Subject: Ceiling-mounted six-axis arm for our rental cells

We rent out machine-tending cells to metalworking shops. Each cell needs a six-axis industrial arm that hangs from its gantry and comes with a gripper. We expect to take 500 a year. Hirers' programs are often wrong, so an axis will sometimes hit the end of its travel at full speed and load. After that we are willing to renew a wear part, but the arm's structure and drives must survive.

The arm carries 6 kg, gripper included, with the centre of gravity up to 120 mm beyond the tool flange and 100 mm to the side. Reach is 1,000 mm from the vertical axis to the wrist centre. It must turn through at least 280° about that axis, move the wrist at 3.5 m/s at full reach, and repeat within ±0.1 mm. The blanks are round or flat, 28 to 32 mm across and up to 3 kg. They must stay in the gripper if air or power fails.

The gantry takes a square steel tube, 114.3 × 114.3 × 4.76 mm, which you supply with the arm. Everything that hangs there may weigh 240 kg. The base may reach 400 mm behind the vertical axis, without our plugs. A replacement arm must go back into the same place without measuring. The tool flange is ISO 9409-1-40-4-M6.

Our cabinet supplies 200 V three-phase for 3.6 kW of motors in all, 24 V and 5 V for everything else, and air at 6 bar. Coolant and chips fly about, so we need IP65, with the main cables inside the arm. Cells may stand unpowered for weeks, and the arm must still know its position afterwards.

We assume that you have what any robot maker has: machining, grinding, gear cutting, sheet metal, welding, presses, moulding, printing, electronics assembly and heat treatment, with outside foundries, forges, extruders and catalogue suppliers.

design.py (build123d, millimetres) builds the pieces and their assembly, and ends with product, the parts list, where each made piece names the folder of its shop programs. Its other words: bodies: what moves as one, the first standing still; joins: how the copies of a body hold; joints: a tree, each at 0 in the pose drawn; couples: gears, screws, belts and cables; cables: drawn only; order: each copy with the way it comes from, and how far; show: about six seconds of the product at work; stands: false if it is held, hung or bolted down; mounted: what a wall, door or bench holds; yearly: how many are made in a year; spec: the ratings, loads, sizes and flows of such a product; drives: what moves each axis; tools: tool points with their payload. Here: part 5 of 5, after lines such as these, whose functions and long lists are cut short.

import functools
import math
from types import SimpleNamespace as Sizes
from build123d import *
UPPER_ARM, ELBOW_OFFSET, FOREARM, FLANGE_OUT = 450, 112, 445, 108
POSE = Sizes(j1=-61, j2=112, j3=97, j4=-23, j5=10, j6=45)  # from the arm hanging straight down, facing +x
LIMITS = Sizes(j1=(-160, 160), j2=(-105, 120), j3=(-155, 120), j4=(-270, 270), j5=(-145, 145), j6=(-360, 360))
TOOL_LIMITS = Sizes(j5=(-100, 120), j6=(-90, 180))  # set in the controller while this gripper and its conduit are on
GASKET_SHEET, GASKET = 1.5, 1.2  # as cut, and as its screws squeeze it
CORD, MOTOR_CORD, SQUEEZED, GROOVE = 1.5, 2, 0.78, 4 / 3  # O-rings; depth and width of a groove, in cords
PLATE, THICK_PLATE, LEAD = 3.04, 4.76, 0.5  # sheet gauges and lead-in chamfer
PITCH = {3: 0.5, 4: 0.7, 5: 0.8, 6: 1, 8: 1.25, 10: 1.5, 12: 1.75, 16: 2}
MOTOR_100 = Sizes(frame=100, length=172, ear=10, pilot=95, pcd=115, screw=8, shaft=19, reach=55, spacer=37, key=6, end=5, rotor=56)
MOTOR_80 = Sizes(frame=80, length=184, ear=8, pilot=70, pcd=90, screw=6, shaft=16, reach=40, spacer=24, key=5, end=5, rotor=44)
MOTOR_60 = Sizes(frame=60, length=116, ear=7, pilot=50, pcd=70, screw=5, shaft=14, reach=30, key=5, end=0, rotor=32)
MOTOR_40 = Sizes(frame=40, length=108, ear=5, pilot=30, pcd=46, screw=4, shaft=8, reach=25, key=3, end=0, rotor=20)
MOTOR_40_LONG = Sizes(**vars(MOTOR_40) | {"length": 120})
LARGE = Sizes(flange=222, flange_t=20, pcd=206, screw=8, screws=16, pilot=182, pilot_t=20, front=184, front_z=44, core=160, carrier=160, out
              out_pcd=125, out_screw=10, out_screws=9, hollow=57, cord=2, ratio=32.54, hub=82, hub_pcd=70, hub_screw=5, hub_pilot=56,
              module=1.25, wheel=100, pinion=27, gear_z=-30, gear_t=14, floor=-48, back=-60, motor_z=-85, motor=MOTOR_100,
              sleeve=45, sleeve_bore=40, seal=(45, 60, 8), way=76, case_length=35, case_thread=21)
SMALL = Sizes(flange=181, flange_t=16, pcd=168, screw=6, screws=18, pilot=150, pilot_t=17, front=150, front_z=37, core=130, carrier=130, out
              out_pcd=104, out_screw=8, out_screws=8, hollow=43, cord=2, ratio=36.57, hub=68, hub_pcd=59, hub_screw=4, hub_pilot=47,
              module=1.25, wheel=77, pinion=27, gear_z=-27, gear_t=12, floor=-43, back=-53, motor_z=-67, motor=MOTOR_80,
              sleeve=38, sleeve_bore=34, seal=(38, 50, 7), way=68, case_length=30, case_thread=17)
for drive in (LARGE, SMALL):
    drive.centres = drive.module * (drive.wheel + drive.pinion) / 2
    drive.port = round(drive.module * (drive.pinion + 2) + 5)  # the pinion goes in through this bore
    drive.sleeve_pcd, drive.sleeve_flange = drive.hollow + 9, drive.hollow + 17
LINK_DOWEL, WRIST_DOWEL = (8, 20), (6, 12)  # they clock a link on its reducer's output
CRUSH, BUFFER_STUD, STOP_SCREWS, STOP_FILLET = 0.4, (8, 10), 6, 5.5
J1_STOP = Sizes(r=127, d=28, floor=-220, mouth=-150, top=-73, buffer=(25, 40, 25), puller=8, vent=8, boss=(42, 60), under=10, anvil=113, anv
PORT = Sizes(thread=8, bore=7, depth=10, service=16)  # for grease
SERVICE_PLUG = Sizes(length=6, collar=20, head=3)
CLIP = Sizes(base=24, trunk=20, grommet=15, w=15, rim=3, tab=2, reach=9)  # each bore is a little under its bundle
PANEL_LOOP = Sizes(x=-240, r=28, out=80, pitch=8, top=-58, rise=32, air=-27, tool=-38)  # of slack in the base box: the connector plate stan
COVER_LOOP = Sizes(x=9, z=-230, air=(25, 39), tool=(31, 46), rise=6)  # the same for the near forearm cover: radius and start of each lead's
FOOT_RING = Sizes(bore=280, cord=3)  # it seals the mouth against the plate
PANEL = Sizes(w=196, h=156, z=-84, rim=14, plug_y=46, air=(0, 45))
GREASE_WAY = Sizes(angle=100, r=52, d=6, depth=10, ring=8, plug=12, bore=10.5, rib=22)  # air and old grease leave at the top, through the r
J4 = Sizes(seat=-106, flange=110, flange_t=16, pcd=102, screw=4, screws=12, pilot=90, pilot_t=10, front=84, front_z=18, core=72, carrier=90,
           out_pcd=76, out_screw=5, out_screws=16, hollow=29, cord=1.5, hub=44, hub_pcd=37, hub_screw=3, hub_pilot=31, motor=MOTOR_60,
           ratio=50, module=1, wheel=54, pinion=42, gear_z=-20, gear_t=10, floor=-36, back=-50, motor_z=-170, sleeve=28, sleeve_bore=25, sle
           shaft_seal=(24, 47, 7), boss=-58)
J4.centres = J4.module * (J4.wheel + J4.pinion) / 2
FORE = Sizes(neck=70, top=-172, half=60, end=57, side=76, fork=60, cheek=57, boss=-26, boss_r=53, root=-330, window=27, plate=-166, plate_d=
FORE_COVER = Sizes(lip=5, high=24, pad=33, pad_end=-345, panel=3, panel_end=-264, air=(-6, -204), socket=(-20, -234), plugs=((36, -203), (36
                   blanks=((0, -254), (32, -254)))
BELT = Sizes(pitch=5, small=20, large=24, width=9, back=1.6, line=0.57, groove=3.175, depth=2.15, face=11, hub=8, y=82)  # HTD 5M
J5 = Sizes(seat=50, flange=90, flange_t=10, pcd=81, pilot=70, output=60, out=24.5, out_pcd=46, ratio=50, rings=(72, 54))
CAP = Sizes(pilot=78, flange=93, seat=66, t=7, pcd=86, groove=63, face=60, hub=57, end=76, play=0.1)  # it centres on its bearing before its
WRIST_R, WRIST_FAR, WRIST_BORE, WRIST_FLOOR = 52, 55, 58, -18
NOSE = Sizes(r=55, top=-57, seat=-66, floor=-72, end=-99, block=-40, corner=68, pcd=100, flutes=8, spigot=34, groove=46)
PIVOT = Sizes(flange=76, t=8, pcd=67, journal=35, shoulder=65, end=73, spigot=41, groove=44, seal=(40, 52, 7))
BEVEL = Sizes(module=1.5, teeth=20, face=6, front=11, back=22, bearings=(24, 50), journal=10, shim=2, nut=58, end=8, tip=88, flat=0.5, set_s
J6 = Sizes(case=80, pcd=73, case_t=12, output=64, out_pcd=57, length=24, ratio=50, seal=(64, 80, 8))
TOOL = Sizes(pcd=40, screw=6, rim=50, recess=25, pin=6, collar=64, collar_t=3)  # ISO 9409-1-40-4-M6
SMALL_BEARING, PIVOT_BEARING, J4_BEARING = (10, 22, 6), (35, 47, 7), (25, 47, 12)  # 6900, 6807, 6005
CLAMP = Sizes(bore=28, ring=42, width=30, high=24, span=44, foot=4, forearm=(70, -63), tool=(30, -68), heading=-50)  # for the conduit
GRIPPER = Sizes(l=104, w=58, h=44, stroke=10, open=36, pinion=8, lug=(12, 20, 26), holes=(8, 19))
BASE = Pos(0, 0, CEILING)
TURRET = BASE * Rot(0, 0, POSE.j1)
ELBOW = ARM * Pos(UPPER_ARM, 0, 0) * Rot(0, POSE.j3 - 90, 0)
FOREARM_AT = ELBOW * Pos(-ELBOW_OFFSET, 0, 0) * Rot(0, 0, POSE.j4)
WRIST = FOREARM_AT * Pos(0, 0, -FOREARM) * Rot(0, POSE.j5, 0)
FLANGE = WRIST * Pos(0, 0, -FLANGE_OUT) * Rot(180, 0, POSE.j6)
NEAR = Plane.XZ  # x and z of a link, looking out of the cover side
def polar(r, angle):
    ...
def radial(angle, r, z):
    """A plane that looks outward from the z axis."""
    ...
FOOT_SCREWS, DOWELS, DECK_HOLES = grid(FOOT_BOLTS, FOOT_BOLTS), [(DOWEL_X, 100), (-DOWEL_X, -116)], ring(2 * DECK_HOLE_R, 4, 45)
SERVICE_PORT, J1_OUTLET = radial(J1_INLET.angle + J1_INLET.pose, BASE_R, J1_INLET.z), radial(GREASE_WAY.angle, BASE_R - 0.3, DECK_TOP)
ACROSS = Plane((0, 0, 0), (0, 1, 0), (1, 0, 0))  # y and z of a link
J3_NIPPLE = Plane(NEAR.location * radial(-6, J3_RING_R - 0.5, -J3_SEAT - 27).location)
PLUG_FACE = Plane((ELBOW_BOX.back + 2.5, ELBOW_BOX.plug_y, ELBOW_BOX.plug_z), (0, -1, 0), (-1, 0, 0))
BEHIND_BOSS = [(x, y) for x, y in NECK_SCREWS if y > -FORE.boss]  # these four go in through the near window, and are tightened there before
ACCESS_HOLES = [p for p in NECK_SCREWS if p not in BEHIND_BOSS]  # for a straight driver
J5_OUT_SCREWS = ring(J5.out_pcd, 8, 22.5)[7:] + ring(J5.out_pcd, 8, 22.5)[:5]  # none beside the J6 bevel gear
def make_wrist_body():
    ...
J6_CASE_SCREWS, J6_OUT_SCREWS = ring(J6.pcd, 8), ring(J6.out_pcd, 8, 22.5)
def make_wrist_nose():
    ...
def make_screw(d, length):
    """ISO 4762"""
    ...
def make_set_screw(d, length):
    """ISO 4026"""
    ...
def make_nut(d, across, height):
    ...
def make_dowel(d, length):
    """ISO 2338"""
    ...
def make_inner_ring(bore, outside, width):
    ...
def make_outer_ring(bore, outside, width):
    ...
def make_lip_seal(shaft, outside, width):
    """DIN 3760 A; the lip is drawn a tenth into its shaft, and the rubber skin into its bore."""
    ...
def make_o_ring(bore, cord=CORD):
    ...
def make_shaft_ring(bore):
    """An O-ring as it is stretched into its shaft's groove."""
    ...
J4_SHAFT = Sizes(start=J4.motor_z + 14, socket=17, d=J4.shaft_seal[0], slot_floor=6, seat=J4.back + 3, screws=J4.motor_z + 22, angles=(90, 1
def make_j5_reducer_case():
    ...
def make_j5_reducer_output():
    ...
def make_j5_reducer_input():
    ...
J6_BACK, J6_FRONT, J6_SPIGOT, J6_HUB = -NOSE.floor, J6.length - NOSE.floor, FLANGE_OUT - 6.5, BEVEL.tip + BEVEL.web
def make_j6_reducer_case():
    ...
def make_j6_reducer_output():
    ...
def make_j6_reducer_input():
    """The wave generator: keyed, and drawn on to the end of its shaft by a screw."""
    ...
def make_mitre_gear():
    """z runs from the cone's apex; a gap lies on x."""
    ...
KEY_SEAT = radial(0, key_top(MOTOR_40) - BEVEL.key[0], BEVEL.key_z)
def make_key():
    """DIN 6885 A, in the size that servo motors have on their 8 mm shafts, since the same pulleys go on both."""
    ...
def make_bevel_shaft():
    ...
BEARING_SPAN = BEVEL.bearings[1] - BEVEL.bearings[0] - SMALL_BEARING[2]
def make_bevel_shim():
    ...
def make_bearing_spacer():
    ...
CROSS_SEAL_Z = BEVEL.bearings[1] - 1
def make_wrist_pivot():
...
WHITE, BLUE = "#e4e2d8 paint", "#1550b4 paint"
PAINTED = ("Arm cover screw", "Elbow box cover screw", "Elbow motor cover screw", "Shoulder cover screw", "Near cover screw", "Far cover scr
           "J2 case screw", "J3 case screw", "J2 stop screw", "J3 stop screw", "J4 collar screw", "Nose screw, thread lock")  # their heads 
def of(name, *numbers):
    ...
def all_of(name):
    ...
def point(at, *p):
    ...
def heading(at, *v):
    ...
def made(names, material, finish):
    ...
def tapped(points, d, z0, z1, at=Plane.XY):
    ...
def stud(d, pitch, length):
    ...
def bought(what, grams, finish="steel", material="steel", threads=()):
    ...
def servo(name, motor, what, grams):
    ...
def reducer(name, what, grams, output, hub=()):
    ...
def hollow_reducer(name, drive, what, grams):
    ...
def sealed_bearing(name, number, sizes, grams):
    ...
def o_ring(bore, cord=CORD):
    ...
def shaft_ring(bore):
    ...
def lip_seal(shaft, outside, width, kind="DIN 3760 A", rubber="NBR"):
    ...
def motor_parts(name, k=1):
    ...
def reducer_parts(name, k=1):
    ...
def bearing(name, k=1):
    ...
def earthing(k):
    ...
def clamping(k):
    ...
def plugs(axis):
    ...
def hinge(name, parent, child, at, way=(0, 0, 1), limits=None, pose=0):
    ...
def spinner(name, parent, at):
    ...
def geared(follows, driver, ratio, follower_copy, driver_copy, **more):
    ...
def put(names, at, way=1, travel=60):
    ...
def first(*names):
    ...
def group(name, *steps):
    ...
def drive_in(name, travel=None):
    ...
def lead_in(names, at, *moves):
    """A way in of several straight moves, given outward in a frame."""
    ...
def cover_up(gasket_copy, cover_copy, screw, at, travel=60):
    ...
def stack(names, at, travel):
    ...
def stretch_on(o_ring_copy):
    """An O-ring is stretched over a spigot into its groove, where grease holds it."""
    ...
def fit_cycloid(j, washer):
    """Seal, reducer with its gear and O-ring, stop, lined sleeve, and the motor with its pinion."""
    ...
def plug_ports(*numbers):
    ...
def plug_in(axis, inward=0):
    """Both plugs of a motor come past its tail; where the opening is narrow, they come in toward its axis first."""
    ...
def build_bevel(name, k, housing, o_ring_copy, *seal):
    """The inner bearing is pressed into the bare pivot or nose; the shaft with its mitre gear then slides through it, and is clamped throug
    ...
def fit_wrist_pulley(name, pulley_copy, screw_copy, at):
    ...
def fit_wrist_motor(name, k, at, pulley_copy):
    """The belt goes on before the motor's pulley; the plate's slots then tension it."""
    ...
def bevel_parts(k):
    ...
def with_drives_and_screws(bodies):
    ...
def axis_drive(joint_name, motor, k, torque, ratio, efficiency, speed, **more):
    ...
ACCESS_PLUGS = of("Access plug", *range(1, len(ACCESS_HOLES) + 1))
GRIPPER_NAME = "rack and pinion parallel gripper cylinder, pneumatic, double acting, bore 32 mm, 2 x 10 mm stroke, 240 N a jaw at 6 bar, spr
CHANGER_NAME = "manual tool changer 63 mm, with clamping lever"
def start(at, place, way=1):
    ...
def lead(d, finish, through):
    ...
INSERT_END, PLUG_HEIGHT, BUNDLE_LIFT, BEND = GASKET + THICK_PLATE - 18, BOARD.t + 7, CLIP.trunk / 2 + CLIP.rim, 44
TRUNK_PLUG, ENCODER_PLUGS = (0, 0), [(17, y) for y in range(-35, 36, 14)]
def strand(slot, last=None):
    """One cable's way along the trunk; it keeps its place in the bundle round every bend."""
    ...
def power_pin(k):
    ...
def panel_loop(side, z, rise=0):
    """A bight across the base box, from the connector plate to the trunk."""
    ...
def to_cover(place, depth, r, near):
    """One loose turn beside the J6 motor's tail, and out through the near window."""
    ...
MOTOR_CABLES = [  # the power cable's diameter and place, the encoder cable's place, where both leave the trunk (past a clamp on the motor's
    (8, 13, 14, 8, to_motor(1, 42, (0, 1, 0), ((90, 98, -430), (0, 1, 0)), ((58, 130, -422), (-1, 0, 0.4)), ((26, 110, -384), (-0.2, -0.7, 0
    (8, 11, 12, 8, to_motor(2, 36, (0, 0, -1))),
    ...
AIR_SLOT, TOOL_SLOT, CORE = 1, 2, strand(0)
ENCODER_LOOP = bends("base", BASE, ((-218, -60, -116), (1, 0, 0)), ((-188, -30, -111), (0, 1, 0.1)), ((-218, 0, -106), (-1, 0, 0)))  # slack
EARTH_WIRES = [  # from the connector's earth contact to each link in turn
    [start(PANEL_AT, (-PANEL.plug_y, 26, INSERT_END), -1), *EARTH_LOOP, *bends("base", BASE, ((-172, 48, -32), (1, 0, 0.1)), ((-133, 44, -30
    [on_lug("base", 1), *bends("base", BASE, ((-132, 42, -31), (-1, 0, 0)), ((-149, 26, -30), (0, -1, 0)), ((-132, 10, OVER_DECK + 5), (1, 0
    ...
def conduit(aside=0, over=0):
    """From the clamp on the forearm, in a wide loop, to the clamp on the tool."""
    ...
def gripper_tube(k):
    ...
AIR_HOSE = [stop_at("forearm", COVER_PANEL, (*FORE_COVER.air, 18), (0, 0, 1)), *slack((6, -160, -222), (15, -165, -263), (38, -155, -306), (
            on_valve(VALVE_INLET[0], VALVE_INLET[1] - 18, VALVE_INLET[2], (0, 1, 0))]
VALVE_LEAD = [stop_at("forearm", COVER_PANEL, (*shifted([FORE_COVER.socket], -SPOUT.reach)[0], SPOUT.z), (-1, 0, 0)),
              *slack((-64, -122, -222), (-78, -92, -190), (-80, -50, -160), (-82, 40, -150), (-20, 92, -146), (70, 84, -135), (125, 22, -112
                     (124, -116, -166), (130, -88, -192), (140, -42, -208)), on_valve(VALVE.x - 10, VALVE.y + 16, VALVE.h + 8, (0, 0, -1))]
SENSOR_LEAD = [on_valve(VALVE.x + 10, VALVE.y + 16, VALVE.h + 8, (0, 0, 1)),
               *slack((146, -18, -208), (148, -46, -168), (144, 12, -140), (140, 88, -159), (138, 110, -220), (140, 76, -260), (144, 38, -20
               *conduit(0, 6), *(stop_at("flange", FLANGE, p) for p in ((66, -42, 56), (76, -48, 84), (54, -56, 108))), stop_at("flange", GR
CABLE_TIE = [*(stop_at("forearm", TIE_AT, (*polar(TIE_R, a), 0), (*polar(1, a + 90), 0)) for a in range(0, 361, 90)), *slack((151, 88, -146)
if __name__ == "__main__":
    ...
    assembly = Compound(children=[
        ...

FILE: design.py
        J5_AT * make_j5_reducer_case(),  # J5 reducer case-1
        on(WRIST, NEAR, J5.seat) * make_j5_reducer_output(),  # J5 reducer output-1
        J5_AT * make_j5_reducer_input(),  # J5 reducer input-1
        J5_AT * IN_GROOVE * make_o_ring(J5.rings[0]),  # J5 case O-ring-1
        on(WRIST, NEAR, J5.out) * IN_GROOVE * make_o_ring(J5.rings[1]),  # J5 output O-ring-1
        CAP_AT * make_bearing_cap(),  # Bearing cap-1
        CAP_AT * Pos(0, 0, CAP.groove) * make_shaft_ring(CAP.pilot),  # Cap O-ring-1
        CROSS_AT * Pos(0, 0, PIVOT.shoulder) * make_inner_ring(*PIVOT_BEARING),  # Pivot bearing inner ring-1
        CAP_AT * Pos(0, 0, PIVOT.shoulder) * make_outer_ring(*PIVOT_BEARING),  # Pivot bearing outer ring-1
        CAP_AT * Pos(0, 0, FORE.cheek) * make_lip_seal(*PIVOT.seal),  # Pivot seal-1
        CROSS_AT * Pos(0, 0, CROSS_SEAL_Z) * OVER * make_lip_seal(*BEVEL.seal),  # Cross shaft seal-1
        WRIST * make_wrist_body(),  # Wrist body-1
        CROSS_AT * make_wrist_pivot(),  # Wrist pivot-1
        CROSS_AT * Pos(0, 0, PIVOT.groove) * make_shaft_ring(WRIST_BORE),  # Pivot O-ring-1
        NOSE_AT * make_wrist_nose(),  # Wrist nose-1
        NOSE_AT * Pos(0, 0, NOSE.groove) * make_shaft_ring(NOSE.spigot),  # Nose O-ring-1
        *copies(make_bevel_shaft(), BEVEL_SHAFTS),  # Bevel shaft
        *copies(make_key(), [on(at, KEY_SEAT) for at in BEVEL_SHAFTS]),  # Shaft key
        *copies(make_mitre_gear(), BEVEL_SHAFTS),  # Mitre gear
        *copies(make_set_screw(3, 6), [on(at, radial(0, BEVEL.journal / 2 - BEVEL.flat + 6, BEVEL.set_screw)) for at in BEVEL_SHAFTS]),  # Mitre set screw, thread lock
        *copies(make_bevel_shim(), [at * Pos(0, 0, z) for at in BEVEL_SHAFTS for z in (BEVEL.back, BEVEL.nut - BEVEL.shim)]),  # Bevel shim
        *copies(make_inner_ring(*SMALL_BEARING), [at * Pos(0, 0, z) for at in BEVEL_SHAFTS for z in BEVEL.bearings]),  # Bevel bearing inner ring
        *copies(make_outer_ring(*SMALL_BEARING), [at * Pos(0, 0, z) for at in BEVEL_SHAFTS for z in BEVEL.bearings]),  # Bevel bearing outer ring
        *copies(make_bearing_spacer(), [at * Pos(0, 0, BEVEL.bearings[1] - BEARING_SPAN) for at in BEVEL_SHAFTS]),  # Bearing spacer
        *copies(make_nut(10, 16, 5), [at * Pos(0, 0, BEVEL.nut) for at in BEVEL_SHAFTS]),  # Bearing nut, thread lock
        NOSE_AT * make_j6_reducer_case(),  # J6 reducer case-1
        FLANGE * Pos(0, 0, -FLANGE_OUT) * make_j6_reducer_output(),  # J6 reducer output-1
        J6_SHAFT_AT * make_j6_reducer_input(),  # J6 reducer input-1
        J6_SHAFT_AT * Pos(0, 0, J6_HUB) * make_screw(3, 8),  # Generator screw, thread lock-1
        NOSE_AT * Pos(0, 0, J6_FRONT + 1.5) * OVER * make_lip_seal(*J6.seal),  # Flange seal-1
        FLANGE * make_tool_flange(),  # Tool flange-1
        FLANGE * Pos(*TOOL_PIN, FLANGE_BACK - WRIST_DOWEL[1] / 2) * make_dowel(*WRIST_DOWEL),  # Flange dowel-1
        FLANGE * Pos(*TOOL_PIN, -6) * make_dowel(TOOL.pin, 12),  # Tool dowel-1
        VALVE_AT * make_valve_bracket(),  # Valve bracket-1
        VALVE_AT * Pos(0, 0, THICK_PLATE) * make_valve(),  # Valve-1
        *copies(make_conduit_clamp(), [VALVE_AT * FOREARM_CLAMP, TOOL_PLATE_AT * TOOL_CLAMP]),  # Conduit clamp
        FLANGE * make_tool_changer(),  # Tool changer-1
        FLANGE * make_changer_lever(),  # Changer lever-1
        FLANGE * make_changer_tool_half(),  # Changer tool half-1
        TOOL_PLATE_AT * make_tool_plate(),  # Tool plate-1
        GRIPPER_AT * make_gripper_body(),  # Gripper body-1
        GRIPPER_AT * make_gripper_pinion(),  # Gripper pinion-1
        JAWS[0] * make_gripper_jaw(),  # Front jaw-1
        JAWS[1] * make_gripper_jaw(),  # Rear jaw-1
        *copies(make_finger(), FINGERS),  # Finger
        *copies(make_finger_pad(), [on(finger, at) for finger in FINGERS for at in PAD_SEATS]),  # Finger pad
        *screws("Foot screw"),  # Foot screw
        *screws("Connector plate screw"),  # Connector plate screw
        *screws("Connector screw, thread lock"),  # Connector screw, thread lock
        *screws("Battery hatch screw"),  # Battery hatch screw
        *screws("Board screw"),  # Board screw
        *screws("Turret hatch screw"),  # Turret hatch screw
        *screws("Shoulder cover screw"),  # Shoulder cover screw
        *screws("Arm cover screw"),  # Arm cover screw
        *screws("Elbow motor cover screw"),  # Elbow motor cover screw
        *screws("Elbow box cover screw"),  # Elbow box cover screw
        *screws("J4 case screw"),  # J4 case screw
        *screws("J4 gear screw, thread lock"),  # J4 gear screw, thread lock
        *screws("J4 motor screw"),  # J4 motor screw
        *screws("Coil guide screw, thread lock"),  # Coil guide screw, thread lock
        *screws("J4 collar screw"),  # J4 collar screw
        *screws("J4 output screw"),  # J4 output screw
        *screws("J5 case screw"),  # J5 case screw
        *screws("J5 output screw"),  # J5 output screw
        *screws("J5 motor screw, thread lock"),  # J5 motor screw, thread lock
        *screws("J6 motor screw, thread lock"),  # J6 motor screw, thread lock
        *screws("J5 plate screw, thread lock"),  # J5 plate screw, thread lock
        *screws("J6 plate screw, thread lock"),  # J6 plate screw, thread lock
        *screws("Bearing cap screw"),  # Bearing cap screw
        *screws("Near cover screw"),  # Near cover screw
        *screws("Far cover screw"),  # Far cover screw
        *screws("Bracket screw, thread lock"),  # Bracket screw, thread lock
        *screws("Valve screw, thread lock"),  # Valve screw, thread lock
        *screws("Forearm clamp screw, thread lock"),  # Forearm clamp screw, thread lock
        *screws("Pivot screw"),  # Pivot screw
        *screws("Nose screw, thread lock"),  # Nose screw, thread lock
        *screws("J6 case screw, thread lock"),  # J6 case screw, thread lock
        *screws("Flange screw, thread lock"),  # Flange screw, thread lock
        *screws("Changer screw"),  # Changer screw
        *screws("Gripper screw"),  # Gripper screw
        *screws("Tool clamp screw"),  # Tool clamp screw
        *screws("Front finger screw, thread lock"),  # Front finger screw, thread lock
        *screws("Rear finger screw, thread lock"),  # Rear finger screw, thread lock
        *screws("J1 case screw"),  # J1 case screw
        *screws("J1 output screw"),  # J1 output screw
        *screws("J1 sleeve screw"),  # J1 sleeve screw
        *screws("J1 gear screw, thread lock"),  # J1 gear screw, thread lock
        *screws("J1 motor screw"),  # J1 motor screw
        *screws("J1 pinion screw, thread lock"),  # J1 pinion screw, thread lock
        *screws("J2 case screw"),  # J2 case screw
        *screws("J2 stop screw"),  # J2 stop screw
        *screws("J2 output screw"),  # J2 output screw
        *screws("J2 sleeve screw"),  # J2 sleeve screw
        *screws("J2 gear screw, thread lock"),  # J2 gear screw, thread lock
        *screws("J2 motor screw"),  # J2 motor screw
        *screws("J2 pinion screw, thread lock"),  # J2 pinion screw, thread lock
        *screws("J3 case screw"),  # J3 case screw
        *screws("J3 stop screw"),  # J3 stop screw
        *screws("J3 output screw"),  # J3 output screw
        *screws("J3 sleeve screw"),  # J3 sleeve screw
        *screws("J3 gear screw, thread lock"),  # J3 gear screw, thread lock
        *screws("J3 motor screw"),  # J3 motor screw
        *screws("J3 pinion screw, thread lock"),  # J3 pinion screw, thread lock
    ])

product = {
    "name": "Ceiling-mounted six-axis industrial robot arm",
    "yearly": 500,
    "pieces": {
        **made(["Beam", "Beam cap", "Mounting plate"], "mild steel S235", BLUE),
        **made(["Base", "Turret"], "ductile iron", WHITE),
        **made(["Shoulder motor cover", "Upper arm", "Arm cover", "Elbow housing", "Elbow motor cover", "Elbow box cover", "Forearm", "Near forearm cover",
                "Far forearm cover", "Wrist body"], "aluminium A356", WHITE),
        **made(["J4 collar", "Wrist nose"], "aluminium 6061-T6", WHITE),
        **made(["Battery hatch", "Turret hatch"], "mild steel S235", WHITE),
        **made(["J2 stop", "J3 stop"], "structural steel S355", WHITE),
        **made(["J1 stop pin"], "structural steel S355", "steel"),
        **made(["Connector plate"], "mild steel S235", "dark grey paint"),
        **made(["End washer", "Motor plate", "Valve bracket"], "mild steel S235", "zinc steel"),
        **made(["Large gear", "Small gear", "J4 gear", "Large pinion", "Small pinion", "J4 pinion shaft"], "case-hardening steel 16MnCr5", "steel"),
        **made(["Large sleeve", "Small sleeve", "J4 sleeve", "Bevel shaft", "Bevel shim", "Bearing spacer", "Large pinion spacer", "Small pinion spacer"], "steel C45", "steel"),
        **made(["Wrist pivot"], "steel C45", "nickel"),
        **made(["Large liner", "Small liner", "J4 liner"], "acetal (POM)", "white plastic"),
        **made(["Coil guide"], "acetal (POM)", "white plastic"),
        **made(["Finger pad"], "rubber NBR", "black rubber"),
        **made(["Tool flange"], "steel C45", "blackened steel"),
        **made(["Small pulley", "Large pulley", "Bearing cap"], "aluminium 6061-T6", "aluminium"),
        **made(["Tool plate", "Finger"], "aluminium 6061-T6", "black anodised aluminium"),
        **made([f"{name} gasket" for name in ("Connector", "Battery", "Turret", "Shoulder", "Arm", "Drum", "Box", "Forearm")], "rubber NBR", "black rubber"),
        **made(["Encoder board"], "FR4", "green"),
        **servo("Large", MOTOR_100, "AC servo motor 200 V 1200 W 3.8 N m 3000 rpm, short runs at 5000 rpm, 100 mm frame, with shaft seal, 24 V brake 7.8 N m, thermal switch and absolute encoder", 5200),
        **servo("Small", MOTOR_80, "AC servo motor 200 V 750 W 2.4 N m 3000 rpm, short runs at 5000 rpm, 80 mm frame, with shaft seal, 24 V brake 2.5 N m, thermal switch and absolute encoder", 3100),
        **servo("J4", MOTOR_60, "AC servo motor 200 V 200 W 0.64 N m 3000 rpm, short runs at 5000 rpm, 60 mm frame, with 24 V brake 1.3 N m, thermal switch and absolute encoder", 1300),
        **servo("J5", MOTOR_40_LONG, "AC servo motor 200 V 150 W 0.48 N m 3000 rpm, short runs at 5000 rpm, 40 mm frame, with 24 V brake 0.48 N m, thermal switch and absolute encoder", 800),
        **servo("Wrist", MOTOR_40, "AC servo motor 200 V 100 W 0.32 N m 3000 rpm, short runs at 5000 rpm, 40 mm frame, with 24 V brake 0.32 N m, thermal switch and absolute encoder", 700),
        **hollow_reducer("Large", LARGE, "hollow cycloidal reducer size 50, ratio 32.54, with angular-contact main bearings and output seal", 14600),
        **hollow_reducer("Small", SMALL, "hollow cycloidal reducer size 27, ratio 36.57, with angular-contact main bearings and output seal", 8500),
        **hollow_reducer("J4", J4, "hollow strain wave reducer size 25, ratio 50, with crossed roller bearing and output seal", 1700),
        **reducer("J5", "strain wave reducer size 20, ratio 50, with input shaft, crossed roller bearing and seals", 1000, tapped(J5_OUT_SCREWS, 5, J5.out - J5.seat, J5.out - J5.seat + 12)),
        **reducer("J6", "flat strain wave reducer size 17, ratio 50, with crossed roller bearing", 600,
                  tapped(J6_OUT_SCREWS, 3, J6_FRONT, J6_FRONT - 8) + [tapped([(0, 0)], PORT.thread, J6_SPIGOT, J6_HUB + 1)[0] | {"pitch": 1}]),
        "Mitre gear": bought("mitre gear, module 1.5, 20 teeth, hardened, bore 10 with set screw", 35, threads=tapped([(0, 0)], 3, 12, 5, radial(0, 0, BEVEL.set_screw))),
        "J5 belt": bought("toothed belt HTD 420-5M-9, 5 mm pitch", 14, "black rubber", "rubber CR"),
        "J6 belt": bought("toothed belt HTD 530-5M-9, 5 mm pitch", 18, "black rubber", "rubber CR"),
        **sealed_bearing("J4", "6005-2RS, creep-free", J4_BEARING, 80),
        **sealed_bearing("Bevel", "6900-2RS", SMALL_BEARING, 9),
        **sealed_bearing("Pivot", "6807-2RS C3", PIVOT_BEARING, 30),
        "Flange seal": lip_seal(*J6.seal),
        "Pivot seal": lip_seal(*PIVOT.seal, "with dust lip, DIN 3760 AS"),
        "Cross shaft seal": lip_seal(*BEVEL.seal, "FKM, narrow,", "FKM"),
        "J4 shaft seal": lip_seal(*J4.shaft_seal, "FKM, DIN 3760 A", "FKM"),
        **{f"{size} motor O-ring": o_ring(drive.motor.pilot - 2 * MOTOR_CORD, MOTOR_CORD) for size, drive in (("Large", LARGE), ("Small", SMALL))},
        **{f"{name} O-ring": shaft_ring(bore) for name, bore in (("Large sleeve", LARGE.hollow), ("Small sleeve", SMALL.hollow), ("Pivot", WRIST_BORE), ("Nose", NOSE.spigot), ("Cap", CAP.pilot))},
        **{f"{name} O-ring": o_ring(bore) for name, bore in (("Grease way", GREASE_WAY.ring), ("Forearm", J4.ring - 2 * CORD), ("J5 case", J5.rings[0]), ("J5 output", J5.rings[1]))},
        "Foot O-ring": o_ring(FOOT_RING.bore, FOOT_RING.cord),
        "J1 buffer": bought("polyurethane sleeve {} x {} x {}, 95 Shore A".format(*J1_STOP.buffer), 23, "#e0dcc8 rubber", "TPU"),
        **{f"{j.name} buffer": bought("polyurethane buffer {} x {}, 95 Shore A, natural, with M8 stud".format(*j.stop.buffer), grams, "#e0dcc8 rubber", "TPU", stud(BUFFER_STUD[0], PITCH[BUFFER_STUD[0]], BUFFER_STUD[1]))
           for j, grams in ((J2, 90), (J3, 42))},
        **{f"{j.name} stop dowel": bought("hardened dowel pin ISO 8734 {} m6 x {}".format(*j.stop.dowel), grams) for j, grams in ((J2, 9), (J3, 6))},
        **{name: {"bought": "ISO2338 {}x{}".format(*size)} for name, size in (("Link dowel", LINK_DOWEL), ("Forearm dowel", WRIST_DOWEL), ("Flange dowel", WRIST_DOWEL))},
        "Shaft key": bought("parallel key DIN 6885 A 3 x 3 x 10", 0.7),
        "Generator screw, thread lock": {"bought": "ISO4762 M3x8"},
        "Large motor plug": bought("keyed motor plug with thumb latch, cord grip and crimp contacts, 4 poles 250 V 25 A and 2 poles for the brake", 9, "black plastic", "PA6"),
        "Small motor plug": bought("keyed motor plug with thumb latch, cord grip and crimp contacts, 6 poles 250 V 6 A", 2, "black plastic", "PA6"),
        "Encoder plug": bought("keyed signal plug with thumb latch, cord grip and crimp contacts, 6 poles and shield, 30 V 1 A", 2, "grey plastic", "PA6"),
        "Service plug": bought("screw plug with collar EN 60423 M16 x 1.5, thread 6 long", 15, WHITE, threads=stud(PORT.service, 1.5, SERVICE_PLUG.length)),
        "Outlet plug": bought("taper plug DIN 906 M12 x 1.5", 7, WHITE, threads=stud(GREASE_WAY.plug, 1.5, 10)),
        "Grease nipple": bought("grease nipple DIN 71412 A M8 x 1", 5, "blackened steel", threads=stud(PORT.thread, 1, 7)),
        "Access plug": bought("taper plug DIN 906 M10 x 1, coated with thread sealant", 4, WHITE, threads=stud(FORE.access, 1, 8)),
        "Base clamp": bought(f"rubber-lined P-clip DIN 3016, {CLIP.base} x {CLIP.w}", 17, "zinc steel"),
        "Grease plug": bought("screw plug DIN 908 M8 x 1 with seal", 5, threads=stud(8, 1, 8)),
        "Taper plug": bought("taper plug DIN 906 M8 x 1, coated with thread sealant", 2.5, WHITE, threads=stud(8, 1, 8)),
        "Harness clamp": bought(f"rubber-lined P-clip DIN 3016, {CLIP.trunk} x {CLIP.w}", 15, "zinc steel"),
        "Branch clamp": bought(f"rubber-lined P-clip DIN 3016, {CLIP.base} x {CLIP.w}", 17, "zinc steel"),
        "Harness grommet": bought(f"slit cable grommet for a {J4.sleeve_bore} mm bore", 5, "black rubber", "rubber NBR"),
        "Coil guide washer": {"bought": "ISO7089 M5"},
        "Spare port plug": bought("taper plug DIN 906 M8 x 1, coated with thread sealant", 2.5, "blackened steel", threads=stud(8, 1, 8)),
        "Blanking plug": bought("screw plug DIN 908 M8 x 1 with seal", 5, WHITE, threads=stud(8, 1, 8)),
        "Blanking cap": bought("domed blanking grommet for a 40 mm hole", 20, "#e4e2d8 rubber", "rubber EPDM"),
        "Power connector": bought("heavy-duty bulkhead connector size 16 B, modular, 250 V, 9 poles 40 A, 24 poles 10 A and earth, with flange gasket", 290, "grey paint", "aluminium"),
        "Signal connector": bought("heavy-duty bulkhead connector size 10 B, 42 poles, coded, 250 V 10 A, with flange gasket", 210, "grey paint", "aluminium"),
        "Signal socket": bought("round panel socket M16 with O-ring and plug, 8 poles, 24 V 2 A", 30, "black plastic", "PA6", stud(16, 1.5, 12)),
        "Air fitting": bought("push-in bulkhead fitting M10 x 1 with O-ring, 8 to 6 mm tube", 18, "nickel", "brass", stud(10, 1, 9)),
        "Valve": bought("5/2 double solenoid valve 24 V 1 W on a sub-base with a non-return valve in its inlet, silencers and signal junction", 330, "#2a2c30 plastic", "aluminium"),  # it keeps the gripper's air when power or supply fails
        "Conduit clamp": bought("conduit holder for 28 mm corrugated conduit", 30, "black plastic", "PA6"),
        "Tool changer": bought(CHANGER_NAME, 300, "black anodised aluminium", "aluminium"),
        "Changer lever": bought(CHANGER_NAME, 20, "#f06414 plastic", "PA6"),
        "Changer tool half": bought(CHANGER_NAME, 260, "black anodised aluminium", "aluminium", tapped(GRIPPER_SCREWS, 6, CHANGER_END, CHANGER_END - 14)),
        "Gripper body": bought(GRIPPER_NAME, 620, "black anodised aluminium", "aluminium"),
        "Gripper pinion": bought(GRIPPER_NAME, 4),
        **{jaw: bought(GRIPPER_NAME, 90, threads=tapped([(0, GRIPPER.h + z) for z in GRIPPER.holes], 5, GRIPPER.open, GRIPPER.open - GRIPPER.lug[0], ACROSS))
           for jaw in ("Front jaw", "Rear jaw")},
        "Foot dowel": {"bought": "ISO2338 10x24"},
        "Foot diamond pin": bought("diamond locating pin 10 m6 x 24, hardened", 12),
        "Tool dowel": {"bought": "ISO2338 6x12"},
        "Earth lock washer": bought("serrated lock washer DIN 6798 A 5.3", 0.25),
        "Earth lug": bought("crimp ring terminal M5 for two wires of 1.5 mm2, angled", 1.8, "tin", "copper"),
        **{name: {"bought": "ISO4762 M5x10"} for name in ("Earth screw", "Clamp screw, thread lock")},
        "Bearing nut, thread lock": {"bought": "ISO4035 M10x0.75"},
        "J4 set screw, thread lock": {"bought": "ISO4026 M5x6"},
        "Pulley set screw, thread lock": {"bought": "ISO4026 M4x5"},
        "Mitre set screw, thread lock": {"bought": "ISO4026 M3x6"},
        **{name: {"bought": f"ISO4762 M{s.d}x{s.length} {s.grade}".strip()} | ({"finish": WHITE} if name in PAINTED else {"finish": "blackened steel"} if s.d > 5 else {}) for name, s in SCREWS.items()},
    },
    "bodies": with_drives_and_screws({
        "base": ["Base-1"],
        "turret": ["Turret-1", "Turret gasket-1", "Turret hatch-1", "Shoulder gasket-1", "Shoulder motor cover-1", "Grease plug-1", *of("Taper plug", 1, 2), *clamping(2)],
        "upper arm": ["Upper arm-1", "Arm gasket-1", "Arm cover-1", "Grease way O-ring-2", *clamping(3), *clamping(4)],
        "elbow": ["Elbow housing-1", "Drum gasket-1", "Elbow motor cover-1", "Box gasket-1", "Elbow box cover-1", "Blanking cap-1", "Grease plug-2", "Grease nipple-1", *of("Taper plug", 3, 4), *clamping(5),
                  "J4 reducer case-1", "J4 O-ring-1", "J4 sleeve seal-1", "J4 shaft seal-1", "J4 collar-1", *motor_parts("J4")[:3], "J4 bearing outer ring-1", "Coil guide-1", "Coil guide washer-1"],
        "J4 input": ["J4 reducer input-1", "J4 gear-1"],
        "J4 rotor": ["J4 motor rotor-1", "J4 pinion shaft-1", *of("J4 set screw, thread lock", 1, 2), "J4 bearing inner ring-1"],
        "forearm": ["Forearm-1", "J4 reducer output-1", "J4 sleeve-1", *of("Forearm gasket", 1, 2), "Near forearm cover-1", "Far forearm cover-1", "Signal socket-1", "Air fitting-2",
                    *of("Spare port plug", 1, 2), *of("Blanking plug", 1, 2), *of("Motor plate", 1, 2), *motor_parts("J5")[:3], *motor_parts("Wrist")[:3], "J4 liner-1", "Forearm dowel-1", *ACCESS_PLUGS, "J5 belt-1", "J6 belt-1",
                    "Forearm O-ring-1", "Harness grommet-1", "J5 reducer case-1", "J5 case O-ring-1", "Bearing cap-1", "Cap O-ring-1", "Pivot seal-1", "Pivot bearing outer ring-1", "Valve bracket-1", "Valve-1", "Conduit clamp-1"],
        "J5 rotor": ["J5 motor rotor-1", "Small pulley-1", "Pulley set screw, thread lock-1"],
        "J6 rotor": ["Wrist motor rotor-1", "Large pulley-2", "Pulley set screw, thread lock-2"],
        "J5 input": ["J5 reducer input-1", "Large pulley-1", "Pulley set screw, thread lock-3"],
        "wrist": ["Wrist body-1", "J5 reducer output-1", "Wrist pivot-1", "Pivot bearing inner ring-1", "Wrist nose-1", *of("Bevel bearing outer ring", 1, 2, 3, 4),
                  "J6 reducer case-1", "Flange seal-1", "Cross shaft seal-1", "Grease plug-3", "Taper plug-9", "J5 output O-ring-1", "Pivot O-ring-1", "Nose O-ring-1"],
        "cross shaft": [*bevel_parts(1), "Small pulley-2", "Pulley set screw, thread lock-4"],
        "J6 input": [*bevel_parts(2), "J6 reducer input-1", "Generator screw, thread lock-1"],
        "flange": ["Tool flange-1", "J6 reducer output-1", "Taper plug-10", "Flange dowel-1", "Tool dowel-1", "Tool changer-1", "Changer lever-1", "Changer tool half-1", "Tool plate-1", "Conduit clamp-2", "Gripper body-1"],
        "gripper pinion": ["Gripper pinion-1"],
        "front jaw": ["Front jaw-1", "Finger-1", *of("Finger pad", 1, 2)],
        "rear jaw": ["Rear jaw-1", "Finger-2", *of("Finger pad", 3, 4)],
    }),
    "joins": [
        ["Beam-1", "Mounting plate-1", "weld"], ["Beam cap-1", "Beam-1", "weld"],  # MAG fillets
        *([pin, "Mounting plate-1", "press"] for pin in ("Foot dowel-1", "Foot diamond pin-1")),
        *([pin, "Tool flange-1", "press"] for pin in ("Tool dowel-1", "Flange dowel-1")),  # m6 in H7 is a push fit; the J6 output and the changer trap them
        *([pin, f"{link}-1", "press"] for pin, link in (("Link dowel-1", "Base"), ("Link dowel-2", "Upper arm"), ("Link dowel-3", "Upper arm"), ("Forearm dowel-1", "Forearm"))),
        *([f"{name} stop dowel-{k}", f"{name} stop-1", "press"] for name in ("J2", "J3") for k in (1, 2)),
        ["J1 stop pin-1", "Turret-1", "press"], ["J1 buffer-1", "J1 stop pin-1", "press"],
        *([f"{size} liner-{k}", f"{size} sleeve-{k}", "press"] for size, k in (("Large", 1), ("Large", 2), ("Small", 1), ("J4", 1))),
        *([plug, f"{name} motor {part}-{copy}", "snap"] for k, (_, name, copy, *_) in enumerate(MOTORS, 1) for plug, part in zip(plugs(k), ("brake", "encoder"))),
        *([f"Finger pad-{k}", f"Finger-{(k + 1) // 2}", "glue"] for k in (1, 2, 3, 4)),
        *([seal, "Turret-1", "press"] for seal in of("Large sleeve seal", 1, 2)),
        *([name, "Elbow housing-1", "press"] for name in ("Small sleeve seal-1", "J4 sleeve seal-1", "J4 shaft seal-1")),
        ["J4 bearing outer ring-1", "Elbow housing-1", "press"],  # a push fit on the two O-rings that a creep-free bearing has round it
        ["J4 bearing inner ring-1", "J4 pinion shaft-1", "press"], ["J4 sleeve-1", "Forearm-1", "press"], ["Flange seal-1", "Wrist nose-1", "press"],
        ["Pivot bearing inner ring-1", "Wrist pivot-1", "press"], ["Pivot seal-1", "Bearing cap-1", "press"], ["Cross shaft seal-1", "Wrist pivot-1", "press"],
        *([f"Bevel bearing outer ring-{k}", "Wrist pivot-1" if k < 3 else "Wrist nose-1", "press"] for k in (1, 2, 3, 4)),
        ["Harness grommet-1", "J4 sleeve-1", "press"], ["Blanking cap-1", "Elbow box cover-1", "snap"],
    ],
    "joints": [
        hinge("J1", "base", "turret", J1.at, limits=LIMITS.j1, pose=POSE.j1),
        hinge("J2", "turret", "upper arm", J2.at, limits=LIMITS.j2, pose=POSE.j2),
        hinge("J3", "upper arm", "elbow", J3.at, (0, 0, -1), LIMITS.j3, POSE.j3),
        hinge("J4", "elbow", "forearm", J4_AT, (0, 0, -1), LIMITS.j4, POSE.j4),
        hinge("J5", "forearm", "wrist", WRIST, (0, 1, 0), LIMITS.j5, POSE.j5),
        hinge("J6", "wrist", "flange", FLANGE, limits=LIMITS.j6, pose=POSE.j6),
        *(spinner(f"{j.name} {part}", j.housing, at) for j in (J1, J2, J3) for part, at in (("input", j.at), ("rotor", j.motor))),
        spinner("J4 input", "elbow", J4_AT), spinner("J4 rotor", "elbow", J4_MOTOR), spinner("J5 input", "forearm", J5_AT), spinner("J5 rotor", "forearm", J5_MOTOR),
        spinner("J6 input", "wrist", NOSE_AT), spinner("cross shaft", "wrist", CROSS_AT), spinner("J6 rotor", "forearm", J6_MOTOR), spinner("gripper pinion", "flange", GRIPPER_AT),
        *({"name": name, "type": "slide", "on": "flange", "moves": body, "at": point(jaw), "axis": heading(jaw, -1, 0, 0), "range": [0, GRIPPER.stroke]}
          for name, body, jaw in zip(("grip", "rear grip"), ("front jaw", "rear jaw"), JAWS)),
    ],

    "couples": [
        *(geared(f"{j.name} input", j.name, -j.drive.ratio, f"{j.size} reducer input-{j.copy}", f"{j.size} reducer output-{j.copy}", unit=True) for j in (J1, J2, J3)),
        *(geared(f"{j.name} rotor", f"{j.name} input", -j.drive.wheel / j.drive.pinion, f"{j.size} pinion-{j.copy}", f"{j.size} gear-{j.copy}") for j in (J1, J2, J3)),
        *(geared(f"{name} input", name, -unit.ratio, f"{name} reducer input-1", f"{name} reducer output-1", unit=True) for name, unit in (("J4", J4), ("J5", J5), ("J6", J6))),
        geared("J4 rotor", "J4 input", -J4.wheel / J4.pinion, "J4 pinion shaft-1", "J4 gear-1"),
        geared("cross shaft", "J6 input", -1, "Mitre gear-1", "Mitre gear-2"),
        {"follows": "J5 rotor", "drive": "J5 input", "between": ["Small pulley-1", "Large pulley-1"], "belt": "J5 belt-1"},
        {"follows": "J6 rotor", "drive": "cross shaft", "between": ["Large pulley-2", "Small pulley-2"], "belt": "J6 belt-1"},  # J5's own turn adds to this, and the controller takes it out
        geared("gripper pinion", "grip", math.degrees(2 / GRIPPER.pinion), "Gripper pinion-1", "Front jaw-1", unit=True),
        geared("rear grip", "gripper pinion", math.radians(GRIPPER.pinion / 2), "Rear jaw-1", "Gripper pinion-1", unit=True),
    ],
    "drives": [  # at full speed the motors run at 4,000 to 5,000 rpm, and for short moves they give three times their rated torque
        axis_drive("J1", "Large", 1, 3.8, LARGE.ratio * LARGE.wheel / LARGE.pinion, 0.8, 240),
        axis_drive("J2", "Large", 2, 3.8, LARGE.ratio * LARGE.wheel / LARGE.pinion, 0.8, 200),
        axis_drive("J3", "Small", 1, 2.4, SMALL.ratio * SMALL.wheel / SMALL.pinion, 0.8, 250),
        axis_drive("J4", "J4", 1, 0.64, J4.ratio * J4.wheel / J4.pinion, 0.7, 430),
        axis_drive("J5", "J5", 1, 0.48, J5.ratio * BELT.large / BELT.small, 0.7, 430),
        axis_drive("J6", "Wrist", 1, 0.32, J6.ratio * BELT.small / BELT.large, 0.7, 720, **{"with": "J5"}),
        {"joint": "grip", "by": ["Gripper body-1", "Front jaw-1"], "rated": 480, "peak": 480, "speed": 100},
    ],
    "tools": [{"on": "Tool flange-1", "at": point(FLANGE), "payload_kg": 6}],  # tool and work together; they may load J5 with 18 N m and J6 with 8 N m
    # Rails, all from the controller's cabinet through the two connectors on the base:
    #   200 V three-phase from six amplifiers: J1 and J2 7 A (21 A peak), J3 4.4 A (13 A), J4 and J5 1.6 A (5 A), J6 0.9 A (3 A), each on its own power cable,
    #     whose earth core bonds the motor; one more earth wire runs from link to link, so that no fault current passes a bearing
    #     In the power connector J1 to J3 have the nine 40 A poles; J4 to J6 and the brakes take 21 of the 10 A poles, and the earth cores its frame
    #   24 V, 2.2 A from six brake outputs, on two cores of each power cable; the stop circuit drops it and the motor contactors through two channels
    #   5 V, 0.6 A to the encoder board, and from there with the 3.6 V cell and one serial pair to each encoder, which also reports its motor's thermal switch
    #   24 V, 0.5 A, two outputs for the valve's coils and one input for the gripper's sensor, on the tool cable; air at 6 bar on the air line
    #   The fuses and the motors' overload protection are in the cabinet; a diode and a resistor on the board protect the cell.
    # Each lead inside the arm is a braid of loose, greased, fine-stranded ETFE cores. Its contacts are crimped on the bench,
    #   and click into the plug's housing once it is threaded.
    # Nothing grips the forearm's seven leads between the elbow's clamp and the grommet. They are fed round the coil guide, and are made fast untwisted with J4 at 0 degrees.
    # The joints have the bare robot's ranges. Within TOOL_LIMITS the tool stays 7 degrees clear of forearm and valve, and the conduit's 795 mm loop bends no tighter than R90.
    "cables": [
        *(lead(d, "orange PUR", [start(PANEL_AT, power_pin(k), -1), *panel_loop(-1, PANEL_LOOP.top - PANEL_LOOP.pitch * (len(MOTOR_CABLES) - 1 - k), PANEL_LOOP.rise), *strand(slot, last), *branch(0)])
          for k, (d, slot, _, last, branch) in enumerate(MOTOR_CABLES)),
        *(lead(5, "green PUR", [start(BOARD_AT, (*ENCODER_PLUGS[k], PLUG_HEIGHT)), *strand(slot, last), *branch(1)]) for k, (_, _, slot, last, branch) in enumerate(MOTOR_CABLES)),
        lead(8, "green PUR", [start(PANEL_AT, (PANEL.plug_y, -16, INSERT_END), -1), *ENCODER_LOOP, start(BOARD_AT, (*TRUNK_PLUG, PLUG_HEIGHT), -1)]),
        *(lead(3, "#9acd32 plastic", wire) for wire in EARTH_WIRES),
        lead(6, "blue PUR", [start(PANEL_AT, (*PANEL.air, GASKET + THICK_PLATE - 16), -1), *panel_loop(1, PANEL_LOOP.air), *strand(AIR_SLOT), *to_cover(FORE_COVER.air, -16, *COVER_LOOP.air)]),
        lead(5, "grey PUR", [start(PANEL_AT, (PANEL.plug_y, 16, INSERT_END), -1), *panel_loop(1, PANEL_LOOP.tool), *strand(TOOL_SLOT), *to_cover(FORE_COVER.socket, -12, *COVER_LOOP.tool)]),
        lead(8, "#1478f0 plastic", AIR_HOSE),
        lead(5, "black rubber", VALVE_LEAD),
        lead(5, "black rubber", SENSOR_LEAD),
        *(lead(4, colour, gripper_tube(k)) for k, colour in enumerate(("#1c3cc8 plastic", "#d81424 plastic"))),
        lead(CLAMP.bore, "#5c6470 plastic", conduit()),
        lead(2, "white plastic", CABLE_TIE),
    ],
    "order": [  # the harness is threaded before its clamps and plugs go on, and the gear rooms are greased last; the welded frame is made and painted beforehand
        group("turret", first("Turret-1"), *plug_ports(1, 2), put("Grease plug-1", GREASE_PLUGS[0]), put("J1 stop pin-1", TURRET, 1, 110), put("J1 buffer-1", TURRET),
              *fit_cycloid(J1, 1), *fit_cycloid(J2, 2), put("Grease way O-ring-1", J1.at), put("Grease way O-ring-2", J2.at)),
        first("Base-1"), put("Link dowel-1", BASE, -1, 130), put(of("Taper plug", 5, 6, 7, 8), BASE, 1, 80), put("@turret", BASE, -1, 140), drive_in("J1 output screw", 100),
        put("Service plug-1", on(BASE, SERVICE_PORT)), put("Outlet plug-1", on(BASE, J1_OUTLET)),
        group("upper arm", first("Upper arm-1"), put(of("Link dowel", 2, 3), ARM_AT, -1)), put("@upper arm", ARM_AT, 1, 120), drive_in("J2 output screw", 120),
        group("elbow", first("Elbow housing-1"), put("Grease plug-2", GREASE_PLUGS[1]), put("Grease nipple-1", on(ELBOW, J3_NIPPLE), 1, 30), *plug_ports(3, 4), put("J4 sleeve seal-1", J4_AT),
              group("J4 reducer", first(*reducer_parts("J4")), put("J4 gear-1", J4_AT, -1), drive_in("J4 gear screw, thread lock"), put("J4 O-ring-1", J4_AT, -1)),
              put("@J4 reducer", J4_AT), drive_in("J4 case screw"),
              put("J4 collar-1", J4_AT), drive_in("J4 collar screw"),
              group("J4 shaft", first("J4 pinion shaft-1"), put(bearing("J4"), J4_AT, -1, 140)), put("@J4 shaft", J4_AT, -1, 200), put("J4 shaft seal-1", J4_AT, -1, 170),
              put(motor_parts("J4"), J4_AT, -1, 80), drive_in("J4 motor screw", 140),
              *(lead_in([f"J4 set screw, thread lock-{k}"], J4_AT, tuple(Vector(polar(8, a + 180 / J4.pinion))), (-70, 0, 0), (0, 0, -70)) for k, a in enumerate(J4_SHAFT.angles, 1)), *fit_cycloid(J3, 3)),
        put("@elbow", ARM_AT, -1, 120), drive_in("J3 output screw", 100),
        group("J4 sleeve", first("J4 sleeve-1"), put("J4 liner-1", FOREARM_AT, 1, 110)),
        group("forearm", first("Forearm-1"), put("@J4 sleeve", FOREARM_AT), put("Forearm dowel-1", FOREARM_AT), put("Forearm O-ring-1", FOREARM_AT, 1, 110)), put("@forearm", J4_AT, 1, 130),
        *(lead_in([name], J4_OUT_AT, (0, 0, 70), (-x, 0, 0), (0, 90, 0)) for name, (x, _) in zip(all_of("J4 output screw")[len(ACCESS_HOLES):], BEHIND_BOSS)),
        put(all_of("J4 output screw")[:len(ACCESS_HOLES)], J4_OUT_AT, 1, 380), put(ACCESS_PLUGS, J4_OUT_AT, 1, 190),
        group("J5 reducer", first(*reducer_parts("J5")), put(["J5 output O-ring-1", "J5 case O-ring-1"], J5_AT, -1)),
        put("Wrist body-1", FOREARM_AT, -1, 130), put("@J5 reducer", J5_AT, 1, 80), drive_in("J5 case screw"), drive_in("J5 output screw", 120),
        build_bevel("pivot", 1, "Wrist pivot-1", "Pivot O-ring-1", "Cross shaft seal-1"), put("@pivot", CROSS_AT, 1, 90), drive_in("Pivot screw"),
        group("bearing cap", first("Bearing cap-1"), put(bearing("Pivot"), CROSS_AT, -1), put("Pivot seal-1", CROSS_AT, -1), stretch_on("Cap O-ring-1")), put("@bearing cap", CROSS_AT), drive_in("Bearing cap screw"),
        build_bevel("nose", 2, "Wrist nose-1", "Nose O-ring-1"), put("@nose", NOSE_AT, 1, 80), drive_in("Nose screw, thread lock"), put(reducer_parts("J6"), NOSE_AT), drive_in("J6 case screw, thread lock"),
        put("Generator screw, thread lock-1", NOSE_AT), *plug_ports(9, 10), put("Grease plug-3", GREASE_PLUGS[2], 1, 20), put("Flange seal-1", NOSE_AT),
        group("flange", first("Tool flange-1"), put("Flange dowel-1", FLANGE, -1), put("Tool dowel-1", FLANGE)), put("@flange", FLANGE), drive_in("Flange screw, thread lock"),
        *fit_wrist_pulley("J5 pulley", "Large pulley-1", "Pulley set screw, thread lock-3", J5_AT), *fit_wrist_pulley("J6 pulley", "Small pulley-2", "Pulley set screw, thread lock-4", CROSS_AT),
        *fit_wrist_motor("J5", 1, J5_MOTOR, "Small pulley-1"), *fit_wrist_motor("J6", 2, J6_MOTOR, "Large pulley-2"),
        *stack([*earthing(1), *clamping(1)], BASE, 80), *stack([*earthing(2), *clamping(2)], SHOULDER_AT, 200), *stack([*earthing(3), *clamping(3), *clamping(4)], ARM_AT, 60),
        *stack(clamping(5), DRUM_AT, 170), *stack(earthing(4), BOX_AT, 130), lead_in(["Harness grommet-1"], J4_OUT_AT, (0, 0, 38), (0, 140, 0)), *stack(earthing(5), FORE_NEAR, 40),
        put("Coil guide-1", BOX_AT, 1, 140), put("Coil guide washer-1", BOX_AT, 1, 130), drive_in("Coil guide screw, thread lock", 140),
        *plug_in(1, 60), *plug_in(2), *plug_in(3), *plug_in(4), *plug_in(5, 26), *plug_in(6, 26),
        group("near cover", first("Near forearm cover-1"), put(["Air fitting-2", "Signal socket-1", *of("Spare port plug", 1, 2), *of("Blanking plug", 1, 2)], COVER_PANEL)),
        *cover_up("Forearm gasket-1", "@near cover", "Near cover screw", FORE_NEAR), *cover_up("Forearm gasket-2", "Far forearm cover-1", "Far cover screw", FORE_FAR),
        group("box cover", first("Elbow box cover-1"), put("Blanking cap-1", on(BOX_AT, PLUG_FACE))),
        *cover_up("Box gasket-1", "@box cover", "Elbow box cover screw", BOX_AT, 95), *cover_up("Drum gasket-1", "Elbow motor cover-1", "Elbow motor cover screw", DRUM_AT, 90),
        *cover_up("Arm gasket-1", "Arm cover-1", "Arm cover screw", ARM_AT), *cover_up("Shoulder gasket-1", "Shoulder motor cover-1", "Shoulder cover screw", SHOULDER_AT, 90),
        *cover_up("Turret gasket-1", "Turret hatch-1", "Turret hatch screw", SLOPE_AT),
        put("Encoder board-1", BOARD_AT, -1), drive_in("Board screw"),
        group("connector plate", first("Connector plate-1"), put(["Power connector-1", "Signal connector-1", "Air fitting-1"], PANEL_AT), drive_in("Connector screw, thread lock")),
        *cover_up("Connector gasket-1", "@connector plate", "Connector plate screw", PANEL_AT),
        *cover_up("Battery gasket-1", "Battery hatch-1", "Battery hatch screw", HATCH_AT),
        group("frame", first("Mounting plate-1"), put("Beam-1", BASE), put("Beam cap-1", on(BASE, BEAM_CAP_FACE)), put(["Foot dowel-1", "Foot diamond pin-1"], BASE, -1)),
        put("Foot O-ring-1", BASE), put("@frame", BASE), *(lead_in([name], BASE, (0, 0, -60), (0, y, 0)) for name, (x, y) in zip(all_of("Foot screw"), FOOT_SCREWS)),
        put("Valve bracket-1", VALVE_AT), drive_in("Bracket screw, thread lock"), put(["Valve-1", "Conduit clamp-1"], VALVE_AT), drive_in("Valve screw, thread lock"), drive_in("Forearm clamp screw, thread lock"),
        put(["Tool changer-1", "Changer lever-1"], FLANGE), drive_in("Changer screw", 70),
        group("tool", first("Changer tool half-1"), put("Tool plate-1", FLANGE), put(["Gripper body-1", "Gripper pinion-1", "Front jaw-1", "Rear jaw-1"], FLANGE), drive_in("Gripper screw", 80),
              put("Conduit clamp-2", FLANGE, -1), drive_in("Tool clamp screw"), put(of("Finger", 1, 2), FLANGE),
              *(put(of("Finger pad", 2 * k - 1, 2 * k), at, (-1, 0, 0), 15) for k, at in enumerate(FINGERS, 1)), drive_in("Front finger screw, thread lock"), drive_in("Rear finger screw, thread lock")),
        put("@tool", FLANGE),
    ],
    "show": [
        {"move": {"J2": -62, "J3": -22, "J4": 23, "J5": -35}, "seconds": 1.3},
        {"move": {"grip": GRIPPER.stroke}, "seconds": 0.3},
        {"move": {"J1": 170, "J2": -25, "J3": -40, "J4": 110, "J5": 45, "J6": TOOL_LIMITS.j6[0] - POSE.j6}, "seconds": 1.8},
        {"move": {"J2": -65, "J3": -25, "J4": 23, "J5": -35, "J6": 45}, "seconds": 1},
        {"move": {"grip": 0}, "seconds": 0.3},
        {"move": {"J1": 0, "J2": 0, "J3": 0, "J4": 0, "J5": 0, "J6": 0}, "seconds": 1.6},
    ],
    "stands": False,
    "mounted": ["Beam-1"],
    "spec": {"grams": 165000 + 35000 + 2500,  # the arm, its plate and beam, and the tool
             "volts": 200, "watts": 3600, "ip": 65, "mates": [["Tool flange-1", "PCD 40"]]},
}
